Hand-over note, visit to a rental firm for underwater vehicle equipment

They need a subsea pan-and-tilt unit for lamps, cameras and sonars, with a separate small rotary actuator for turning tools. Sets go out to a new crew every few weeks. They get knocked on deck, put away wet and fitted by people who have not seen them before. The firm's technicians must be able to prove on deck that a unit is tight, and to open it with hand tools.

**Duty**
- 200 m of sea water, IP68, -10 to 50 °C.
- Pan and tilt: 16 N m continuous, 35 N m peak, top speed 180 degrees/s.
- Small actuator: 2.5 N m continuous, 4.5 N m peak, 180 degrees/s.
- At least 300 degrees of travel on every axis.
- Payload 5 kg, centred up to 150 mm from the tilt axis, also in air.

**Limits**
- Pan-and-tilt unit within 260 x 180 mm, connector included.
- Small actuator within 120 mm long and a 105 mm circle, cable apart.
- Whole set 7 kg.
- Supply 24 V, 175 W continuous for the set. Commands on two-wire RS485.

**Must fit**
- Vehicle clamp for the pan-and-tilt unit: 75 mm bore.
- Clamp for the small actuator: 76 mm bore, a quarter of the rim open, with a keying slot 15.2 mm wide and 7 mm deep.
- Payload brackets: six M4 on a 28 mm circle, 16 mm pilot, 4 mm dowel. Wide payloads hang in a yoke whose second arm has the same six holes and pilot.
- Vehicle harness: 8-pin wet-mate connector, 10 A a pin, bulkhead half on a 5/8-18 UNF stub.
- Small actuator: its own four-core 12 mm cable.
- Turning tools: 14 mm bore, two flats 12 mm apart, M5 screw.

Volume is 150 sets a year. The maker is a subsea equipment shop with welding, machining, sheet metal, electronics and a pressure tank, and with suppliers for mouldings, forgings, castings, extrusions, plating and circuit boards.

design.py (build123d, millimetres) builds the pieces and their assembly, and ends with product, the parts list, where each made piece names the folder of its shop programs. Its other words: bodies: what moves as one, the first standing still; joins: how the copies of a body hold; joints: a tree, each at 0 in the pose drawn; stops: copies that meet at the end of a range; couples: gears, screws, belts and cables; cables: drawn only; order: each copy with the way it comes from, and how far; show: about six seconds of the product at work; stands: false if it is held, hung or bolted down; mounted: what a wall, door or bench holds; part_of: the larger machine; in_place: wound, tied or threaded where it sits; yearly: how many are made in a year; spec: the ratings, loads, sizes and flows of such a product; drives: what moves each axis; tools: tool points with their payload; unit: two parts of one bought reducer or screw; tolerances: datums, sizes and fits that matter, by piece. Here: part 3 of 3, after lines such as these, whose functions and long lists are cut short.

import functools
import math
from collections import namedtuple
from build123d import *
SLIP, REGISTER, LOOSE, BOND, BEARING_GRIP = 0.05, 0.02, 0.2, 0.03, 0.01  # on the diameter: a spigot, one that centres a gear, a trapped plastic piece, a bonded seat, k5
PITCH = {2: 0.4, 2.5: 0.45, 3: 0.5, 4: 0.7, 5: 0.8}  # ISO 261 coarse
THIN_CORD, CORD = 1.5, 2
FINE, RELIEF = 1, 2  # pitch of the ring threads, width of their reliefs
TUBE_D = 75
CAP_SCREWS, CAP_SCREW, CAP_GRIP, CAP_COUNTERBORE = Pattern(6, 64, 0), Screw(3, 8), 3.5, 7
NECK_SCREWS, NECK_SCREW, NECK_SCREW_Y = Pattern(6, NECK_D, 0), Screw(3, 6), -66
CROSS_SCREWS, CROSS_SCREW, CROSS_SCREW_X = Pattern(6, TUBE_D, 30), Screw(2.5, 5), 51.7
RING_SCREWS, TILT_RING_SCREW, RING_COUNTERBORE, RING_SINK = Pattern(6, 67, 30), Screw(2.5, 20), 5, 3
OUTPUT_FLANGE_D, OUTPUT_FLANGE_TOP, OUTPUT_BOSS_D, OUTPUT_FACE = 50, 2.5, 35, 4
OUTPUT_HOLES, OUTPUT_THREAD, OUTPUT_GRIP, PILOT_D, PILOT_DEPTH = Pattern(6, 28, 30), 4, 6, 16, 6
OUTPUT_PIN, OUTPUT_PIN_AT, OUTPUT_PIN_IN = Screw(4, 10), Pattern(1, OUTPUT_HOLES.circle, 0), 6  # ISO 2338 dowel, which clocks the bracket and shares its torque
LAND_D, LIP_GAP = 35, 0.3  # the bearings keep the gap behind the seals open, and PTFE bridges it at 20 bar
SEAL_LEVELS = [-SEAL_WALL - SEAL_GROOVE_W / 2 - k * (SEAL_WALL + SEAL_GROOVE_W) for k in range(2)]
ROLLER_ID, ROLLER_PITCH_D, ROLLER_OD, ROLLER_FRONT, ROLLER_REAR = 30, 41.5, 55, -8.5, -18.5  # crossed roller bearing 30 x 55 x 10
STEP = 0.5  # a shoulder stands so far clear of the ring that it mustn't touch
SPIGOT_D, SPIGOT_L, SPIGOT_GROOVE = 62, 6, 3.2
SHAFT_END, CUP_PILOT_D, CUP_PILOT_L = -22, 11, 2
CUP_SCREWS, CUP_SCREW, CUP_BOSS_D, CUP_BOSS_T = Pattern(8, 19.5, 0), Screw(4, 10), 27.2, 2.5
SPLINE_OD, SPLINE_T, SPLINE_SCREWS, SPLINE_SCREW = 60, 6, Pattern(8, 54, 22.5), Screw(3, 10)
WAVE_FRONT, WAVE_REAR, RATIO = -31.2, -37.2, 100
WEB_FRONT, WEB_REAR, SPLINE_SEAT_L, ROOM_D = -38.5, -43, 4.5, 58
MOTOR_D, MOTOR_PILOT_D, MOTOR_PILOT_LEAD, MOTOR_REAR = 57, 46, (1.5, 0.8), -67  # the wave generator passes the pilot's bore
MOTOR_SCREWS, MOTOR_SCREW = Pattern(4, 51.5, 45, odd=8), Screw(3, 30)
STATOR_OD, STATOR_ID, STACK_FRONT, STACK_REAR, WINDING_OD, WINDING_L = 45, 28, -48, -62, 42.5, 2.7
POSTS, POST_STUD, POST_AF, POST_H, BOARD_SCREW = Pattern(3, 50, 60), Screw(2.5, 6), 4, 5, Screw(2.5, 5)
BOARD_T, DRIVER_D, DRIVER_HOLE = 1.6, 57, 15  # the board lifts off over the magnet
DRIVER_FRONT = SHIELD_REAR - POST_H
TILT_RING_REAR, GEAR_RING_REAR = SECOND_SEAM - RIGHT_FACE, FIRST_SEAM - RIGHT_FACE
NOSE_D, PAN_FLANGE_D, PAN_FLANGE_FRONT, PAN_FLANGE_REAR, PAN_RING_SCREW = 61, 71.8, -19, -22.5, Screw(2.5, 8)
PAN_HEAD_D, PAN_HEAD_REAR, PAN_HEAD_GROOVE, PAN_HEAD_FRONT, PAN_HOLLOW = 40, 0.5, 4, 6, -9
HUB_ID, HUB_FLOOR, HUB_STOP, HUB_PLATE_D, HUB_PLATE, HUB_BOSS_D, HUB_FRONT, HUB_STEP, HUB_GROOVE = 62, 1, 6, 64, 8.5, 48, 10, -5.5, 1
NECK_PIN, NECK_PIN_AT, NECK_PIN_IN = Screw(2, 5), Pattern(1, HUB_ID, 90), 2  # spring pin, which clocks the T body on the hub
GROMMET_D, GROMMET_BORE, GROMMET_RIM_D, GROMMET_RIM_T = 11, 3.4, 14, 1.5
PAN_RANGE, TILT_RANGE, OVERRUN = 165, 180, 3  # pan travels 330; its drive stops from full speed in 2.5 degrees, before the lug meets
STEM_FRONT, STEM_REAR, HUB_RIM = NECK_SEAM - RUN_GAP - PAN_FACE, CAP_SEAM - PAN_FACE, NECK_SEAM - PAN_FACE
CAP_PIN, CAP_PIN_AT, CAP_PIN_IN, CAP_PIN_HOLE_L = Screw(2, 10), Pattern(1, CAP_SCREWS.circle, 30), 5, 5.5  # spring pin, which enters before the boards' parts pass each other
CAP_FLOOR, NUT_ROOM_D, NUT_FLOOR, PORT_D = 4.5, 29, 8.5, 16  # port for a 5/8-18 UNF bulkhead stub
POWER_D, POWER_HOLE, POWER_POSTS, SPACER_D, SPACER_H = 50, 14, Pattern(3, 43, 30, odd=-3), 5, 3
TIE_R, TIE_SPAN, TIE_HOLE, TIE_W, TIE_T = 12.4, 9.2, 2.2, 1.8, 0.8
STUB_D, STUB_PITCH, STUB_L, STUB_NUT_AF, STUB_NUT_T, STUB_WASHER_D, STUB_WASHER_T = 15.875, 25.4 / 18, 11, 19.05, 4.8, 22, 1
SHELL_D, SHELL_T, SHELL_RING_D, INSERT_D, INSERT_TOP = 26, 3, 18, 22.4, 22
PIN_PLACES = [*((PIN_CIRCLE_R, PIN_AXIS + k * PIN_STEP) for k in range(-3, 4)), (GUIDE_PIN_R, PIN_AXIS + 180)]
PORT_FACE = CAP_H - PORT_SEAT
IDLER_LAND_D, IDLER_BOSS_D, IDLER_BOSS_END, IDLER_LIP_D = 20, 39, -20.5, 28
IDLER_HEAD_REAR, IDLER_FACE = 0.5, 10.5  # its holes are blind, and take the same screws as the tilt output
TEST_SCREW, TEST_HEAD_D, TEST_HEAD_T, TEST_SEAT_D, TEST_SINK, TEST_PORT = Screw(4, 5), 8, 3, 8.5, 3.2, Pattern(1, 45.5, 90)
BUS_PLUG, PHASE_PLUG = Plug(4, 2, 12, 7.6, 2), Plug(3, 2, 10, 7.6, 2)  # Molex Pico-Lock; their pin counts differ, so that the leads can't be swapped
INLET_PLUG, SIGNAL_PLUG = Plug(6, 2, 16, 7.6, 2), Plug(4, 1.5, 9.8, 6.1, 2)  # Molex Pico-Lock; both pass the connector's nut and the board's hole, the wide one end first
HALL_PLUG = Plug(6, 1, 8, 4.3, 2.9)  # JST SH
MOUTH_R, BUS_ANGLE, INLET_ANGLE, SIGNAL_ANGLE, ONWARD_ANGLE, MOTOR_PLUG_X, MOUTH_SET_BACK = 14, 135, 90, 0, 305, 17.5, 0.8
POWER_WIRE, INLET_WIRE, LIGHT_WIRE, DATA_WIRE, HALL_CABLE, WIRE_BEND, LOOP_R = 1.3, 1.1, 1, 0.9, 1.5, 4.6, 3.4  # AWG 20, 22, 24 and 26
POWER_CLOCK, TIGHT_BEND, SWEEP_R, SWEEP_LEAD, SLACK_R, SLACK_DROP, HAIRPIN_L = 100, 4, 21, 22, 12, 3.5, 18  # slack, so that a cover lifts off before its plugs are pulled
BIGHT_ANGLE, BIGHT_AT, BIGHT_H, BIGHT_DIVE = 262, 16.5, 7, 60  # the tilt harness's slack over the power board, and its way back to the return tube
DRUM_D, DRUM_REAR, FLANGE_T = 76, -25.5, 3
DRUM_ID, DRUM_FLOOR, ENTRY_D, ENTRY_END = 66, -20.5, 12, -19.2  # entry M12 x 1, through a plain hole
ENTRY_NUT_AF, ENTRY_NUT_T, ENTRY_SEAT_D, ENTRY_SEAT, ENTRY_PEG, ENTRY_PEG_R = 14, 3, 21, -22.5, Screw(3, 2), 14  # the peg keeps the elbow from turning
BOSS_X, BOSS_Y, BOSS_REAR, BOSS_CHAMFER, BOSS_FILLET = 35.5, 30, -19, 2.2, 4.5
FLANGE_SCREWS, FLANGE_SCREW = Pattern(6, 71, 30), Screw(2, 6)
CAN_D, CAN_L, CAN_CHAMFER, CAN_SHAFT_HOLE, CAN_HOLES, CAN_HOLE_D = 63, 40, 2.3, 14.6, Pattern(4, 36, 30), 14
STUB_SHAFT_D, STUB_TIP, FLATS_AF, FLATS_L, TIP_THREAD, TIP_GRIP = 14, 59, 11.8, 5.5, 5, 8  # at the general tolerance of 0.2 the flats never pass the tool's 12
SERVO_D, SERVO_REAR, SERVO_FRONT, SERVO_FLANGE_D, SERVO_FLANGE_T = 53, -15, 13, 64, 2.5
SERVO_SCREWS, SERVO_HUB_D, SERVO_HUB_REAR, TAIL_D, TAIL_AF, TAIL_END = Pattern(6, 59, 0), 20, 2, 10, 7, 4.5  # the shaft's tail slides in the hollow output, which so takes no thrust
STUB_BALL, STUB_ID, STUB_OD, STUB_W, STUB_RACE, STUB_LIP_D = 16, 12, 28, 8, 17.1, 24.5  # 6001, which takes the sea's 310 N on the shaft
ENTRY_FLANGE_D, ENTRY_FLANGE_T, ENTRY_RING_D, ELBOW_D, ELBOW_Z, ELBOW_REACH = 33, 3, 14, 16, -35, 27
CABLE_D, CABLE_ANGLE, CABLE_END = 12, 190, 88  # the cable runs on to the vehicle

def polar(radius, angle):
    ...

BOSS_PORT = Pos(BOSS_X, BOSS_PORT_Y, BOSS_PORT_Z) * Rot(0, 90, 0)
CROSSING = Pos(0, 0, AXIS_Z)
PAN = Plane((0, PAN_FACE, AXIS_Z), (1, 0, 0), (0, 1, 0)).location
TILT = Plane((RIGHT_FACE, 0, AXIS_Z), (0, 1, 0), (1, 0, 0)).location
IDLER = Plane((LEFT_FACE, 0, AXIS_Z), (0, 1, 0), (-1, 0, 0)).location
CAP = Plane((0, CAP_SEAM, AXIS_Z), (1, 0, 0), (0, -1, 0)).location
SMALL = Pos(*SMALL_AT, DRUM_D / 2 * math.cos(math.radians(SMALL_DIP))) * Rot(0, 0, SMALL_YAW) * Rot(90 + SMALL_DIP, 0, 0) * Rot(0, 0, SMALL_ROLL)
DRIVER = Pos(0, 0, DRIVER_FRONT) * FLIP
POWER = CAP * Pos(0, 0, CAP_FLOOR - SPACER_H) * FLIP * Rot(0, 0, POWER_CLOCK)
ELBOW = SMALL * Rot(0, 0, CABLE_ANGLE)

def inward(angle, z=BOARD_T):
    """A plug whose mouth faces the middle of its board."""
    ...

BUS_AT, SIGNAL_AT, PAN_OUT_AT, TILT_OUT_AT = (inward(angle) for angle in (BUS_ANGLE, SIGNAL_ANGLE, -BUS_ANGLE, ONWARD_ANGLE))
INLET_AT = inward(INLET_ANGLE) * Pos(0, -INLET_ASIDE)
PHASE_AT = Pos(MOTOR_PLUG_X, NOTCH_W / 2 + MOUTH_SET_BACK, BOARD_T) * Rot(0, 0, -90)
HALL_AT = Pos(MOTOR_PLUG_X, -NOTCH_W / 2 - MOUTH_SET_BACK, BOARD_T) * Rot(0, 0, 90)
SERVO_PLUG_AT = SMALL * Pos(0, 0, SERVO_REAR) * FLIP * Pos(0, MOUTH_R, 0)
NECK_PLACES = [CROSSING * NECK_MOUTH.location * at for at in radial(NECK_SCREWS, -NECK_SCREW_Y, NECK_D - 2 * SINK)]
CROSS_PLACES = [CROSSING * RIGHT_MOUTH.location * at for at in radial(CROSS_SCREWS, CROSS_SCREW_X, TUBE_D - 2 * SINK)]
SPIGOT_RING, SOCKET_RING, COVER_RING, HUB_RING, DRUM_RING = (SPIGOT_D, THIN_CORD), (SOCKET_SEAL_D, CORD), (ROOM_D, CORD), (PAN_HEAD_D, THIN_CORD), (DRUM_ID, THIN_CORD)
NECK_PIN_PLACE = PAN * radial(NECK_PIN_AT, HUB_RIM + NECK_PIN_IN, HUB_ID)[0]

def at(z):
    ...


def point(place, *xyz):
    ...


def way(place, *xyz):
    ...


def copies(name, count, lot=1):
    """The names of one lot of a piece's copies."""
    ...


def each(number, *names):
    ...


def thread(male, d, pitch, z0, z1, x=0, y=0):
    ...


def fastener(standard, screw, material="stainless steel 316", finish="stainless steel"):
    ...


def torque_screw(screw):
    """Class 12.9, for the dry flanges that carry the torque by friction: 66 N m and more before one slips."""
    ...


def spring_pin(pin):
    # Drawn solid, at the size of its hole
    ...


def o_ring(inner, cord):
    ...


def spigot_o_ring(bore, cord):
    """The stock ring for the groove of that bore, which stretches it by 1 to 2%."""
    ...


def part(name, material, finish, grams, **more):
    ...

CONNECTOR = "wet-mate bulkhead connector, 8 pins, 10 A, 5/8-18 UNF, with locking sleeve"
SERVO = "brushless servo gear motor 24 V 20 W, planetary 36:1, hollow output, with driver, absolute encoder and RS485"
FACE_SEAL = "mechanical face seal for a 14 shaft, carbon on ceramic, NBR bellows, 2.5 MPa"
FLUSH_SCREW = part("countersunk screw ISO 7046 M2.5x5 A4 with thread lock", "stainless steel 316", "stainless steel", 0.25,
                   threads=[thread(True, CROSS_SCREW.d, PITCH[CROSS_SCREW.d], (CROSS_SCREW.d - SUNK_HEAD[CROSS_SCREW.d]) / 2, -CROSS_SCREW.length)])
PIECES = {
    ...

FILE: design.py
    "Phase plug": part("Molex Pico-Lock 2.0 plug and socket, 3 pins, 6.5 A", "PA6-GF30 V0", "black plastic", 0.3),
    "Hall plug": part("JST SH plug and socket, 6 pins, 1 A", "PA6-GF30 V0", "white plastic", 0.2),
    "Connector shell": part(CONNECTOR, "stainless steel 316", "blackened steel", 36, threads=[thread(True, STUB_D, STUB_PITCH, -1, -STUB_L)]),
    "Connector insert": part(CONNECTOR, "rubber CR", "black rubber", 9), "Locking sleeve": part(CONNECTOR, "acetal (POM)", "#c22a1e plastic", 6),
    "Connector pin": part(CONNECTOR, "brass", "gold", 0.55),
    "Connector nut": part("panel nut 5/8-18 UNF A4, 3/4 inch across flats", "stainless steel 316", "stainless steel", 4.5, threads=[thread(False, STUB_D, STUB_PITCH, 0, STUB_NUT_T)]),
    "Connector washer": part("shim washer DIN 988 16 x 22 x 1 A4", "stainless steel 316", "stainless steel", 1.4),
    "Servo case": part(SERVO, "aluminium", "black paint", 205),
    "Servo output": part(SERVO, "steel", "steel", 30),
    "Face seal seat": part(FACE_SEAL, "ceramic", "black plastic", 3), "Face seal head": part(FACE_SEAL, "rubber NBR", "black rubber", 4),
    "Face seal cup": part(FACE_SEAL, "rubber NBR", "black rubber", 0.6), "Face seal coil": part(FACE_SEAL, "stainless steel 316", "stainless steel", 2),
    "Penetrator": part("right-angle cable penetrator M12 x 1 with a locating peg, moulded on a four-core cable", "stainless steel 316", "black rubber", 39,
                       threads=[thread(True, ENTRY_D, FINE, DRUM_REAR + FINE, ENTRY_END)]),
    "Penetrator nut": part("panel nut M12 x 1 A4, 14 across flats", "stainless steel 316", "stainless steel", 1.4, threads=[thread(False, ENTRY_D, FINE, 0, ENTRY_NUT_T)]),
    "Test screw": part("self-sealing screw M4 x 5 A4 with O-ring", "stainless steel 316", "stainless steel", 1.5, threads=[thread(True, TEST_SCREW.d, PITCH[TEST_SCREW.d], 0, -TEST_SCREW.length)]),
    "Housing O-ring": spigot_o_ring(*SPIGOT_RING), "Body O-ring": spigot_o_ring(*SOCKET_RING), "Cover O-ring": spigot_o_ring(*COVER_RING), "Hub O-ring": spigot_o_ring(*HUB_RING),
    "Drum O-ring": spigot_o_ring(*DRUM_RING), "Connector O-ring": o_ring(SHELL_RING_D, THIN_CORD), "Penetrator O-ring": o_ring(ENTRY_RING_D, THIN_CORD),
    "Hub pin": {"bought": f"ISO2338 {OUTPUT_PIN.d}x{OUTPUT_PIN.length}", "material": "stainless steel 316", "finish": "stainless steel"},
    "Neck pin": spring_pin(NECK_PIN), "Cap pin": spring_pin(CAP_PIN),
    "Cover screw": fastener("ISO4762", CAP_SCREW), "Neck screw": fastener("ISO10642", NECK_SCREW), "Motor screw": fastener("ISO4762", MOTOR_SCREW),
    "Cross tube screw": FLUSH_SCREW, "Tilt housing screw": fastener("ISO4762", TILT_RING_SCREW),
    "Pan housing screw": fastener("ISO4762", PAN_RING_SCREW), "Power board screw": fastener("ISO4762", PAN_RING_SCREW), "Servo screw": fastener("ISO4762", PAN_RING_SCREW),
    "Hub screw": torque_screw(CUP_SCREW), "Flexspline screw": torque_screw(CUP_SCREW), "Spline screw": torque_screw(SPLINE_SCREW),
    "Driver screw": fastener("ISO4762", BOARD_SCREW), "Flange screw": fastener("ISO4762", FLANGE_SCREW), "Tab screw": fastener("ISO4762", FLANGE_SCREW),
}


def fixed_parts(n):
    """What a drive's housing carries; n is 1 for pan, 2 for tilt."""
    return [*each(n, "Output bearing outer", "Lock ring", "Circular spline", "Motor housing", "Stator", "Wave washer", "Motor shield", "Gap pad", "Driver board",
                  "Phase plug", "Hall plug", "Bus plug", "Housing O-ring", "Tube bush"), *copies("Shaft seal O-ring", 2, n),
            *copies("Shaft seal", 2, n), *copies("Ball bearing outer", 2, n), *copies("Standoff", POSTS.count, n), *copies("Driver screw", POSTS.count, n),
            *copies("Spline screw", SPLINE_SCREWS.count, n), *copies("Motor screw", MOTOR_SCREWS.count, n)]


def output_parts(n):
    return [*each(n, "Output bearing inner", "Lock nut", "Flexspline", "Return tube", "Encoder magnet", "Wire guide"), *copies("Flexspline screw", CUP_SCREWS.count, n)]


def rotor_parts(n):
    return [*each(n, "Rotor shaft", "Rotor", "Wave generator", "Key", "Shaft circlip"), *copies("Ball bearing inner", 2, n)]


def drive_joins(n, name):
    # Round seats are glued with retaining compound.
    # The gap pad only clings by its tacky face, and the board squeezes it by a fifth
    # Plug and socket are one piece here: the socket is soldered, and the plug unlatches
    return [*([ring, f"Rotor shaft-{n}", "press"] for ring in copies("Ball bearing inner", 2, n)), [f"Stator-{n}", f"Motor housing-{n}", "glue"],
            [f"Rotor-{n}", f"Rotor shaft-{n}", "glue"], [f"Shaft circlip-{n}", f"Rotor shaft-{n}", "snap"], [f"Gap pad-{n}", f"Motor shield-{n}", "glue"],
            [f"Return tube-{n}", f"{name} shaft-1", "glue"], *([plug, f"Driver board-{n}", "solder"] for plug in each(n, "Phase plug", "Hall plug", "Bus plug"))]


def put(names, place=None, side=1, travel=40):
    """A step of assembly, along the z of that place."""
    step = {"put": [names] if isinstance(names, str) else names}
    return {**step, "from": way(place, 0, 0, side), "travel": travel} if place else step


def ball_bearing(n):
    return each(n, "Ball bearing inner", "Ball bearing outer")


def seal_steps(seal, axis, n=1):
    """The O-rings, and then the PTFE rings, are folded into their grooves, the deeper one first."""
    return [put(ring, axis, 1, 15) for name in (f"{seal} O-ring", seal) for ring in reversed(copies(name, 2, n))]


def drive_groups(n, name, axis):
    """The parts of a drive that are built aside."""
    return [
        {"group": f"{name} rotor", "steps": [put(f"Rotor shaft-{n}"), put(f"Rotor-{n}", axis, -1), put(ball_bearing(2 * n), axis, -1)]},
        {"group": f"{name} driver", "steps": [put(f"Driver board-{n}"), put(each(n, "Phase plug", "Hall plug", "Bus plug"), axis, -1, 10)]},
        {"group": f"{name} motor", "steps": [
            put(f"Motor housing-{n}"), put(ball_bearing(2 * n - 1), axis, -1), put(f"Stator-{n}", axis, -1), put(f"@{name} rotor", axis, -1, 50),
            put(f"Wave washer-{n}", axis, -1, 10), put(f"Motor shield-{n}", axis, -1, 15), put(copies("Standoff", POSTS.count, n), axis, -1, 20),
            {"put": [f"Key-{n}"], "from": way(axis, 1, 0, 0), "travel": 30}, put(f"Wave generator-{n}", axis), put(f"Shaft circlip-{n}", axis)]},
        {"group": f"{name} output", "steps": [
            put(f"{name} bearing housing-1"), *seal_steps("Shaft seal", axis, n), put(each(n, "Output bearing inner", "Output bearing outer"), axis, -1, 30),
            put(f"Lock ring-{n}", axis, -1, 20), put(f"{name} shaft-1", axis), put(f"Lock nut-{n}", axis, -1, 20), put(f"Flexspline-{n}", axis, -1, 20),
            put(copies("Flexspline screw", CUP_SCREWS.count, n), axis, -1), put(f"Return tube-{n}", axis, -1), put(f"Housing O-ring-{n}", axis, -1, 70)]}]


def drive_steps(n, name, axis):
    """The two splines are meshed first, from the front; the wave generator goes in last, from behind, while its motor is turned."""
    return [put(f"Circular spline-{n}", axis), put(copies("Spline screw", SPLINE_SCREWS.count, n), axis), put(f"@{name} output", axis, 1, 80),
            put(copies(f"{name} housing screw", RING_SCREWS.count), axis), put(f"@{name} motor", axis, -1, 70), put(copies("Motor screw", MOTOR_SCREWS.count, n), axis, -1, 60),
            put(f"Tube bush-{n}", axis, -1, 25), put(f"Gap pad-{n}", axis, -1, 25), put(f"@{name} driver", axis, -1, 25), put(copies("Driver screw", POSTS.count, n), axis, -1, 25),
            put(f"Encoder magnet-{n}", axis, -1), put(f"Wire guide-{n}", axis, -1)]


def wire(d, finish, *through):
    """Each station is a body, a place, a point there and the way that the wire runs."""
    return {"d": d, "finish": finish, "through": [[body, point(place, *xyz), way(place, *heading)] for body, place, xyz, heading in through]}


def terminal(plug, pin, ahead=0):
    """Where the wire of that pin leaves its plug."""
    return ahead, (pin - (plug.pins + 1) / 2) * plug.pitch, plug.height / 2


OUT, IN, LEFT, RIGHT, FORE, AFT = (1, 0, 0), (-1, 0, 0), (0, 1, 0), (0, -1, 0), (0, 0, 1), (0, 0, -1)
BUS = [(POWER_WIRE, "red plastic"), (POWER_WIRE, "black plastic"), (DATA_WIRE, "white plastic"), (DATA_WIRE, "green plastic")]  # 24 V, 0 V, A, B
LIGHT_BUS = [(min(d, LIGHT_WIRE), finish) for d, finish in BUS]
INLET = [(INLET_PLUG, INLET_AT, pin, INLET_WIRE, BUS[pin > 3][1]) for pin in range(1, 7)] + [(SIGNAL_PLUG, SIGNAL_AT, pin, *BUS[pin - 1]) for pin in (3, 4)]  # three pins each for 24 V and 0 V

def motor_wires(body, axis):
    winding = DRIVER_FRONT - (STACK_REAR - WINDING_L)
    leads = [(PHASE_PLUG, PHASE_AT, pin, POWER_WIRE, f"{colour} plastic") for pin, colour in ((1, "yellow"), (2, "blue"), (3, "brown"))]
    for plug, place, pin, d, finish in [*leads, (HALL_PLUG, HALL_AT, 3.5, HALL_CABLE, "grey plastic")]:
        frame, (_, y, z) = axis * DRIVER * place, terminal(plug, pin)
        yield wire(d, finish, (body, frame, (WIRE_BEND, y, winding - BOARD_T), FORE), (body, frame, (WIRE_BEND, y, z - WIRE_BEND), FORE), (body, frame, (0, y, z), IN))


def inlet_wires():
    """The connector's tails, each with a loop of slack before its plug."""
    stub_end, loop = CAP_FLOOR - SPACER_H - (PORT_FACE - STUB_L) - BOARD_T, LOOP_R + STEP
    for plug, place, pin, d, finish in INLET:
        frame, (_, y, z) = POWER * place, terminal(plug, pin)
        stations = [((MOUTH_R - 1.5, 0.7 * y, stub_end), FORE), ((MOUTH_R - 1.5 - z + stub_end, 0.7 * y, z), IN), ((loop, y - d / 2, z), IN), ((loop - LOOP_R, y - d / 4, z + LOOP_R), FORE),
                    ((loop, y, z + 2 * LOOP_R), OUT), ((loop + LOOP_R, y, z + LOOP_R), AFT), ((loop, y, z), IN), ((0, y, z), IN)]
        yield wire(d, finish, *(("stem", frame, xyz, heading) for xyz, heading in stations))


def hook(frame, pin):
    """Stations of a wire that leaves its plug and turns back over it."""
    _, y, z = terminal(BUS_PLUG, pin)
    return [("stem", frame, (0, y, z), OUT), ("stem", frame, (TIGHT_BEND, y, z + TIGHT_BEND), FORE), ("stem", frame, (0, y, z + 2 * TIGHT_BEND), IN)]


def pan_bus_wires():
    """A sweep between the two boards, so that the cap lifts off by 35."""
    top, floor = DRIVER_FRONT - BOARD_T, STEM_REAR - CAP_FLOOR + SPACER_H + BOARD_T
    for pin, (d, finish) in enumerate(BUS, 1):
        _, y, z = terminal(BUS_PLUG, pin)
        height = z + 2 * TIGHT_BEND - 1
        arc = [("stem", PAN * Rot(0, 0, angle - BUS_ANGLE), (SWEEP_R - y, 0, level), RIGHT) for angle, level in ((POWER_CLOCK - SWEEP_LEAD, floor + height), (SWEEP_LEAD, top - height))]
        back = [(body, frame, xyz, tuple(-v for v in heading)) for body, frame, xyz, heading in reversed(hook(PAN * DRIVER * BUS_AT, pin))]
        yield wire(d, finish, *hook(POWER * PAN_OUT_AT, pin), *arc, *back)


BIGHT_BACK, RIBBON = POWER * inward(BIGHT_ANGLE), POWER_WIRE / BUS_PLUG.pitch  # in the bight the wires lie side by side


def bight(pin):
    """Stations of a wire that leaves the cable tie, turns back over its plug, swings round and dives under the wire guide, so that the cap lifts off by 35."""
    start, (_, y, z) = POWER * TILT_OUT_AT, terminal(BUS_PLUG, pin)
    tied, aside, half = MOUTH_R - TIE_R + TIE_W / 2, y * RIBBON, (ONWARD_ANGLE - BIGHT_ANGLE) / 2
    centre, swing = POWER * Pos(polar(BIGHT_AT, ONWARD_ANGLE - half) + (0, 0, BOARD_T)), BIGHT_AT * math.sin(math.radians(half)) - aside
    turn = [("stem", centre * Rot(0, 0, angle), (swing, 0, BIGHT_H), RIGHT) for angle in (ONWARD_ANGLE, ONWARD_ANGLE - half - 45, BIGHT_ANGLE - 90)]
    dive = polar(1, -BIGHT_DIVE)
    return [("stem", start, (0, y, z), OUT), ("stem", start, (tied, y, z), OUT), ("stem", start, (tied + TIGHT_BEND, (y + aside) / 2, z + TIGHT_BEND), FORE),
            ("stem", start, (tied, aside, z + 2 * TIGHT_BEND), IN), *turn, ("stem", BIGHT_BACK, (TIGHT_BEND, -aside, (z + BIGHT_H) / 2), (dive.X, 0, dive.Y))]


def tilt_bus_wires():
    """Four loose wires through the pan return tube, whose length takes their twist between bight and grommet; one plug is loaded after threading, and tested.
    The coil of slack in the head lets the tilt driver be plugged outside the T body."""
    for pin, (d, finish) in enumerate(BUS, 1):
        end, (_, y, z) = TILT * DRIVER * BUS_AT, terminal(BUS_PLUG, pin)
        lane = Vector(0.7 * (-1) ** pin, -y / 2)
        u, v, _ = point(PAN.inverse() * BIGHT_BACK, MOUTH_R + lane.X, math.copysign(lane.X, -y), 0)
        coil = [("head", CROSSING * Pos(-SLACK_R, SLACK_R / 2, 0) * Rot(0, 0, 90 * k), (SLACK_R, 0, SLACK_DROP * (1.5 - k) - y), LEFT) for k in range(4)]
        yield wire(d, finish, *bight(pin), ("stem", BIGHT_BACK, (MOUTH_R + lane.X - WIRE_BEND, -y * RIBBON, z), OUT),
                   ("stem", BIGHT_BACK, (MOUTH_R + lane.X, lane.Y, z + WIRE_BEND), FORE), *(("head", PAN, (u, v, level), FORE) for level in (PAN_HEAD_FRONT, HUB_FRONT + GROMMET_RIM_T)), *coil,
                   ("head", end, (WIRE_BEND, y, z + WIRE_BEND), AFT), ("head", end, (0, y, z), IN))


def servo_wires():
    """A hairpin of slack on the drum's floor, so that the servo lifts out by 40."""
    gap = SERVO_REAR - ENTRY_END
    for pin, (d, finish) in enumerate(LIGHT_BUS, 1):
        _, y, z = terminal(SIGNAL_PLUG, pin)
        stations = [((0, -MOUTH_R - y, gap), AFT), ((gap - z, -MOUTH_R - y, z), OUT), ((HAIRPIN_L, -MOUTH_R - y, z), OUT),
                    ((HAIRPIN_L + MOUTH_R / 2 + y, -MOUTH_R / 2, z), LEFT), ((HAIRPIN_L, y, z), IN), ((0, y, z), IN)]
        yield wire(d, finish, *(("stem", SERVO_PLUG_AT, xyz, heading) for xyz, heading in stations))


def hinge(name, on, moves, place, **more):
    return {"name": name, "type": "hinge", "on": on, "moves": moves, "at": point(place, 0, 0, 0), "axis": way(place, 0, 0, 1), **more}


def fit(d, z, size, **more):
    return {"at": [d / 2, 0, z], "size": size, **more}


# The registers that centre the two splines on each other are held to IT6; the Oldham hub takes up what the motor's pilot leaves.
GEAR_FITS = [fit(SPIGOT_D, PAN_FLANGE_REAR - SPIGOT_L, "H6"), fit(SPLINE_OD, WEB_FRONT + SPLINE_SEAT_L / 2, "H6"), fit(MOTOR_PILOT_D, (WEB_FRONT + WEB_REAR) / 2, "H7")]
SHAFT_FITS = [fit(CUP_PILOT_D - REGISTER, SHAFT_END - CUP_PILOT_L / 2, "h6"), fit(LAND_D, SEAL_LEVELS[0], "h6", ra=0.2)]
# Rims and tool shaft stay at or under nominal, and the brackets' pilots at or over it. A closed clamp also passes the cap or the servo cup's flange.
FITS = {"Stem": [*GEAR_FITS, fit(TUBE_D, (STEM_FRONT + STEM_REAR) / 2, "h9")], "Connector cap": [fit(TUBE_D, 1, "h9")],
        "Drum": [fit(DRUM_D, (DRUM_REAR + BOSS_REAR) / 2, "h9")], "Servo cup": [fit(DRUM_D, -FLANGE_T / 2, "h9")], "Stub shaft": [fit(STUB_SHAFT_D, (CAN_L + STUB_TIP) / 2, "h8")],
        "Tilt gear housing": GEAR_FITS, "Pan shaft": SHAFT_FITS, "Tilt shaft": [*SHAFT_FITS, fit(PILOT_D, OUTPUT_FACE - PILOT_DEPTH / 2, "H8")],
        "Idler hub": [fit(IDLER_LAND_D, SEAL_LEVELS[0], "h6", ra=0.2), fit(PILOT_D, IDLER_FACE - PILOT_DEPTH / 2, "H8")],
        "Motor housing": [fit(MOTOR_PILOT_D - REGISTER, WEB_REAR + 1, "h7")],
        **{f"{name} bearing housing": [fit(SPIGOT_D - REGISTER, face - 1, "h6"), fit(ROLLER_OD, (ROLLER_FRONT + ROLLER_REAR) / 2, "H6")]
           for name, face in (("Pan", PAN_FLANGE_REAR), ("Tilt", TILT_RING_REAR))}}

# The motor gives 0.088 N m an ampere rms. The seals drag 2 N m at depth, and in cold water the gear passes half of the torque at rated load, three quarters at the peak:
# (16 + 2) / 50 = 0.36 N m and 4.1 A, which 2.9 A of supply keep up to 80 degrees a second; (35 + 2) / 75 = 0.49 N m and 5.6 A, for which the supply gives 4.5 A at 90.
# The top speed is that at light load. 5 kg at 150 from the tilt axis ask 9.2 N m of tilt and 12.8 of pan while speeding up.
RATED, PEAK, SMALL_RATED, SMALL_PEAK, SPEED = 16, 35, 2.5, 4.5, 180  # N m, and degrees a second
product = {
    "name": "Subsea pan-and-tilt unit with a small rotary actuator",
    "yearly": 150,
    "pieces": PIECES,
    "bodies": {
        "stem": ["Stem-1", *fixed_parts(1)],  # it also takes the small actuator's fixed parts, which the vehicle holds by a clamp of their own
        "pan rotor": rotor_parts(1),
        "head": [*each(1, "T body", "Pan shaft", "Pan hub", "Wire bush", "Wire grommet", "Hub pin", "Neck pin", "Hub O-ring", "Tilt gear housing", "Tilt bearing housing", "Idler cover", "Idler bearing outer",
                       "Bore circlip", "Test screw"), "Cover O-ring-2", *copies("Body O-ring", 2), *copies("Idler seal", 2), *copies("Idler seal O-ring", 2), *copies("Hub screw", OUTPUT_HOLES.count),
                 *copies("Neck screw", NECK_SCREWS.count), *copies("Cross tube screw", CROSS_SCREWS.count), *copies("Tilt housing screw", RING_SCREWS.count),
                 *copies("Cover screw", CAP_SCREWS.count, 2), *output_parts(1), *fixed_parts(2)],
        "tilt rotor": rotor_parts(2),
        "tilt output": ["Tilt shaft-1", *output_parts(2)],
        "idler": ["Idler hub-1", "Idler bearing inner-1", "Shaft circlip-3"],
        "stub shaft": each(1, "Stub shaft", "Servo output", "Face seal head", "Face seal coil", "Stub bearing inner", "Stub circlip"),
    },
    "joins": [
        *drive_joins(1, "Pan"), *drive_joins(2, "Tilt"),
        ["Hub pin-1", "Pan shaft-1", "press"], ["Neck pin-1", "Pan hub-1", "press"], ["Cap pin-1", "Stem-1", "press"], ["Wire grommet-1", "Pan hub-1", "press"],
        ["Idler bearing inner-1", "Idler hub-1", "press"], ["Bore circlip-1", "Idler cover-1", "snap"], ["Shaft circlip-3", "Idler hub-1", "snap"],
        *([plug, "Power board-1", "solder"] for plug in ("Inlet plug-1", "Signal plug-1", "Bus plug-3", "Bus plug-4")), ["Cable tie-1", "Power board-1", "tie"],
        ["Signal plug-2", "Servo case-1", "solder"],  # the servo comes with this socket, and the plug latches in it
        ["Stub bearing inner-1", "Stub shaft-1", "press"], ["Stub circlip-1", "Stub shaft-1", "snap"], ["Cup circlip-1", "Servo cup-1", "snap"],
        ["Face seal cup-1", "Servo cup-1", "press"], ["Face seal head-1", "Stub shaft-1", "press"],
    ],
    "joints": [
        hinge("pan", "stem", "head", PAN, range=[-PAN_RANGE, PAN_RANGE]), hinge("pan rotor", "stem", "pan rotor", PAN * at(STACK_FRONT)),
        hinge("tilt", "head", "tilt output", TILT, range=[-TILT_RANGE, TILT_RANGE]), hinge("tilt rotor", "head", "tilt rotor", TILT * at(STACK_FRONT)),
        hinge("idler", "head", "idler", IDLER), hinge("stub shaft", "stem", "stub shaft", SMALL * at(STUB_BALL), range=[-TILT_RANGE, TILT_RANGE]),
    ],
    "stops": [{"joint": "pan", "at": side * (PAN_RANGE + OVERRUN), "between": ["Pan hub-1", "Pan bearing housing-1"]} for side in (-1, 1)],
    "couples": [{"follows": f"{name} rotor", "drive": name, "ratio": -RATIO, "between": each(n, "Wave generator", "Flexspline"), "unit": True} for n, name in ((1, "pan"), (2, "tilt"))],
    "drives": [*({"joint": name, "by": each(n, "Stator", "Rotor"), "rated": RATED, "peak": PEAK, "speed": SPEED} for n, name in ((1, "pan"), (2, "tilt"))),
               {"joint": "stub shaft", "by": ["Servo case-1", "Servo output-1"], "rated": SMALL_RATED, "peak": SMALL_PEAK, "speed": SPEED}],
    "tools": [{"on": "Tilt shaft-1", "at": point(TILT, 0, 0, OUTPUT_FACE), "payload_kg": 5}],  # on its bracket the load may lie 150 off the tilt axis
    # Rails: 24 V, 5.8 A (9 A at the peak of both axes) from the vehicle through three pairs of the bulkhead connector's pins and a 12 A plug to the power board (10 A fuse, surge clamp,
    #   reverse-polarity switch), and from there 2.9 A (4.5 A) through a 5 A fuse and 6.5 A contacts to each driver board; 3.3 V, 0.1 A from a step-down converter on each
    #   driver board; 24 V, 1.5 A through the yellow cable to the small servo.
    # Pan and tilt motors: each on the 8 A bridge of its own driver board, by three phase wires; their Hall sensors and thermistor by one six-core cable.
    #   A chopper on each driver board burns what a sinking load feeds back, 16 W above 27.5 V.
    # Encoders: the angle sensor on each driver board reads the ring magnet beside it, and is mapped over a turn against the Hall count. Commands: RS485, on the bus wires A and B.
    # The emergency stop is the vehicle's, and cuts both 24 V rails. This model still lacks the power-off brake that each motor must get: a load that is not balanced then sinks,
    #   at 50 degrees a second at most, since from there on its motor feeds the driver, which shorts the windings.
    "cables": [*inlet_wires(), *pan_bus_wires(), *tilt_bus_wires(), *motor_wires("stem", PAN), *motor_wires("head", TILT), *servo_wires(),
               wire(CABLE_D, "#e3c50f rubber", ("stem", ELBOW, (ELBOW_REACH, 0, ELBOW_Z), OUT), ("stem", ELBOW, (CABLE_END, 0, ELBOW_Z), OUT))],
    "order": [
        *drive_groups(1, "Pan", PAN), *drive_groups(2, "Tilt", TILT),
        {"group": "tilt drive", "steps": [put("Tilt gear housing-1"), *drive_steps(2, "Tilt", TILT), put("Body O-ring-2", TILT, -1)]},
        {"group": "idler", "steps": [
            put("Idler cover-1"), *seal_steps("Idler seal", IDLER), put(each(1, "Idler bearing inner", "Idler bearing outer"), IDLER, -1, 20),
            put("Bore circlip-1", IDLER, -1, 10), put("Idler hub-1", IDLER, 1, 30), put("Shaft circlip-3", IDLER, -1, 10), put("Cover O-ring-2", IDLER, -1, 15)]},
        {"group": "power board", "steps": [put("Power board-1"), put(["Inlet plug-1", "Signal plug-1", "Bus plug-3", "Bus plug-4"], POWER, 1, 10),
                                           {"put": ["Cable tie-1"], "in_place": "tied"}]},
        {"group": "cap", "steps": [
            put("Connector cap-1"), put("Connector O-ring-1", CAP, 1, 10),
            put([*each(1, "Connector shell", "Connector insert", "Locking sleeve"), *copies("Connector pin", len(PIN_PLACES))], CAP, 1, 20),
            put("Connector washer-1", CAP, -1, 20), put("Connector nut-1", CAP, -1, 20), put(copies("Spacer", POWER_POSTS.count), CAP, -1, 20), put("@power board", CAP, -1, 20),
            put(copies("Power board screw", POWER_POSTS.count), CAP, -1, 20), put("Cover O-ring-1", CAP, -1, 15)]},
        {"group": "servo", "steps": [put(each(1, "Servo case", "Servo output")), put("Signal plug-2", SMALL, -1, 10)]},
        {"group": "stub shaft", "steps": [put("Stub shaft-1"), put(each(1, "Face seal head", "Face seal coil"), SMALL, -1)]},
        {"group": "servo cup", "steps": [
            put("Servo cup-1"), put(each(1, "Stub bearing inner", "Stub bearing outer"), SMALL, -1), put("Cup circlip-1", SMALL, -1),
            put(each(1, "Face seal cup", "Face seal seat"), SMALL), put("@stub shaft", SMALL), put("Stub circlip-1", SMALL, -1),
            put("@servo", SMALL, -1), put(copies("Servo screw", SERVO_SCREWS.count), SMALL, -1, 20), put("Silt liner-1", SMALL, 1, 45), put("Guard can-1", SMALL, 1, 65),
            put("Drum O-ring-1", SMALL, -1, 15)]},
        {"group": "small actuator", "steps": [
            put("Drum-1"), put("Penetrator O-ring-1", SMALL, -1, 10), put("Penetrator-1", SMALL, -1, 15), put("Penetrator nut-1", SMALL, 1, 25),
            put("Index tab-1", SMALL, -1, 10), put(copies("Tab screw", 2), SMALL, -1, 25),
            put("@servo cup", SMALL, 1, 25), put(copies("Flange screw", FLANGE_SCREWS.count), SMALL, 1, 70), put("Test screw-2", SMALL * BOSS_PORT, 1, 15)]},
        {"group": "hub", "steps": [put("Pan hub-1"), put("Neck pin-1", NECK_PIN_PLACE, 1, 10)]},
        put("Stem-1"), put("Cap pin-1", PAN, -1, 15), *drive_steps(1, "Pan", PAN), put("Hub pin-1", PAN, 1, 15), put("Hub O-ring-1", PAN, 1, 10), put("Wire bush-1", PAN, 1, 20),
        put("@hub", PAN, 1, 30), put(copies("Hub screw", OUTPUT_HOLES.count), PAN, 1, 20), put("Wire grommet-1", PAN, 1, 10), put("Body O-ring-1", PAN, 1, 20), put("T body-1", PAN),
        *(put(name, place, 1, 15) for name, place in zip(copies("Neck screw", NECK_SCREWS.count), NECK_PLACES)), put("@tilt drive", TILT, 1, 50),
        *(put(name, place, 1, 15) for name, place in zip(copies("Cross tube screw", CROSS_SCREWS.count), CROSS_PLACES)),
        put("@idler", IDLER, 1, 20), put(copies("Cover screw", CAP_SCREWS.count, 2), IDLER, 1, 20), put("@cap", CAP, 1, 20), put(copies("Cover screw", CAP_SCREWS.count), CAP, 1, 20),
        put("Test screw-1", IDLER, 1, 15),
        {"put": ["@small actuator"], "from": [0, 0, 1], "travel": 100},
    ],
    "show": [{"move": {"pan": 80, "tilt": 60, "stub shaft": 90}, "seconds": 1.3}, {"move": {"tilt": -120, "stub shaft": -90}, "seconds": 1.5},
             {"move": {"pan": -100, "tilt": 90, "stub shaft": 90}, "seconds": 2}, {"move": {"pan": 0, "tilt": 0, "stub shaft": 0}, "seconds": 1.3}],
    "tolerances": {name: {"general": "ISO 2768-mK", "features": features} for name, features in FITS.items()},
    "stands": False,
    "mounted": ["Stem-1", "Drum-1"],
    "part_of": "underwater vehicle",
    "spec": {"grams": 6300, "volts": 24, "watts": 175, "ip": 68, "depth_m": 200, "celsius": [-10, 50], "use": "subsea, salt water",
             "mates": [["Tilt shaft-1", "PCD 28"], ["Idler hub-1", "PCD 28"], ["Stub shaft-1", "M5"]],
             "loads": [{"joint": "pan", "newton_metres": PEAK}, {"joint": "tilt", "newton_metres": PEAK}, {"joint": "stub shaft", "newton_metres": SMALL_PEAK}]},
}
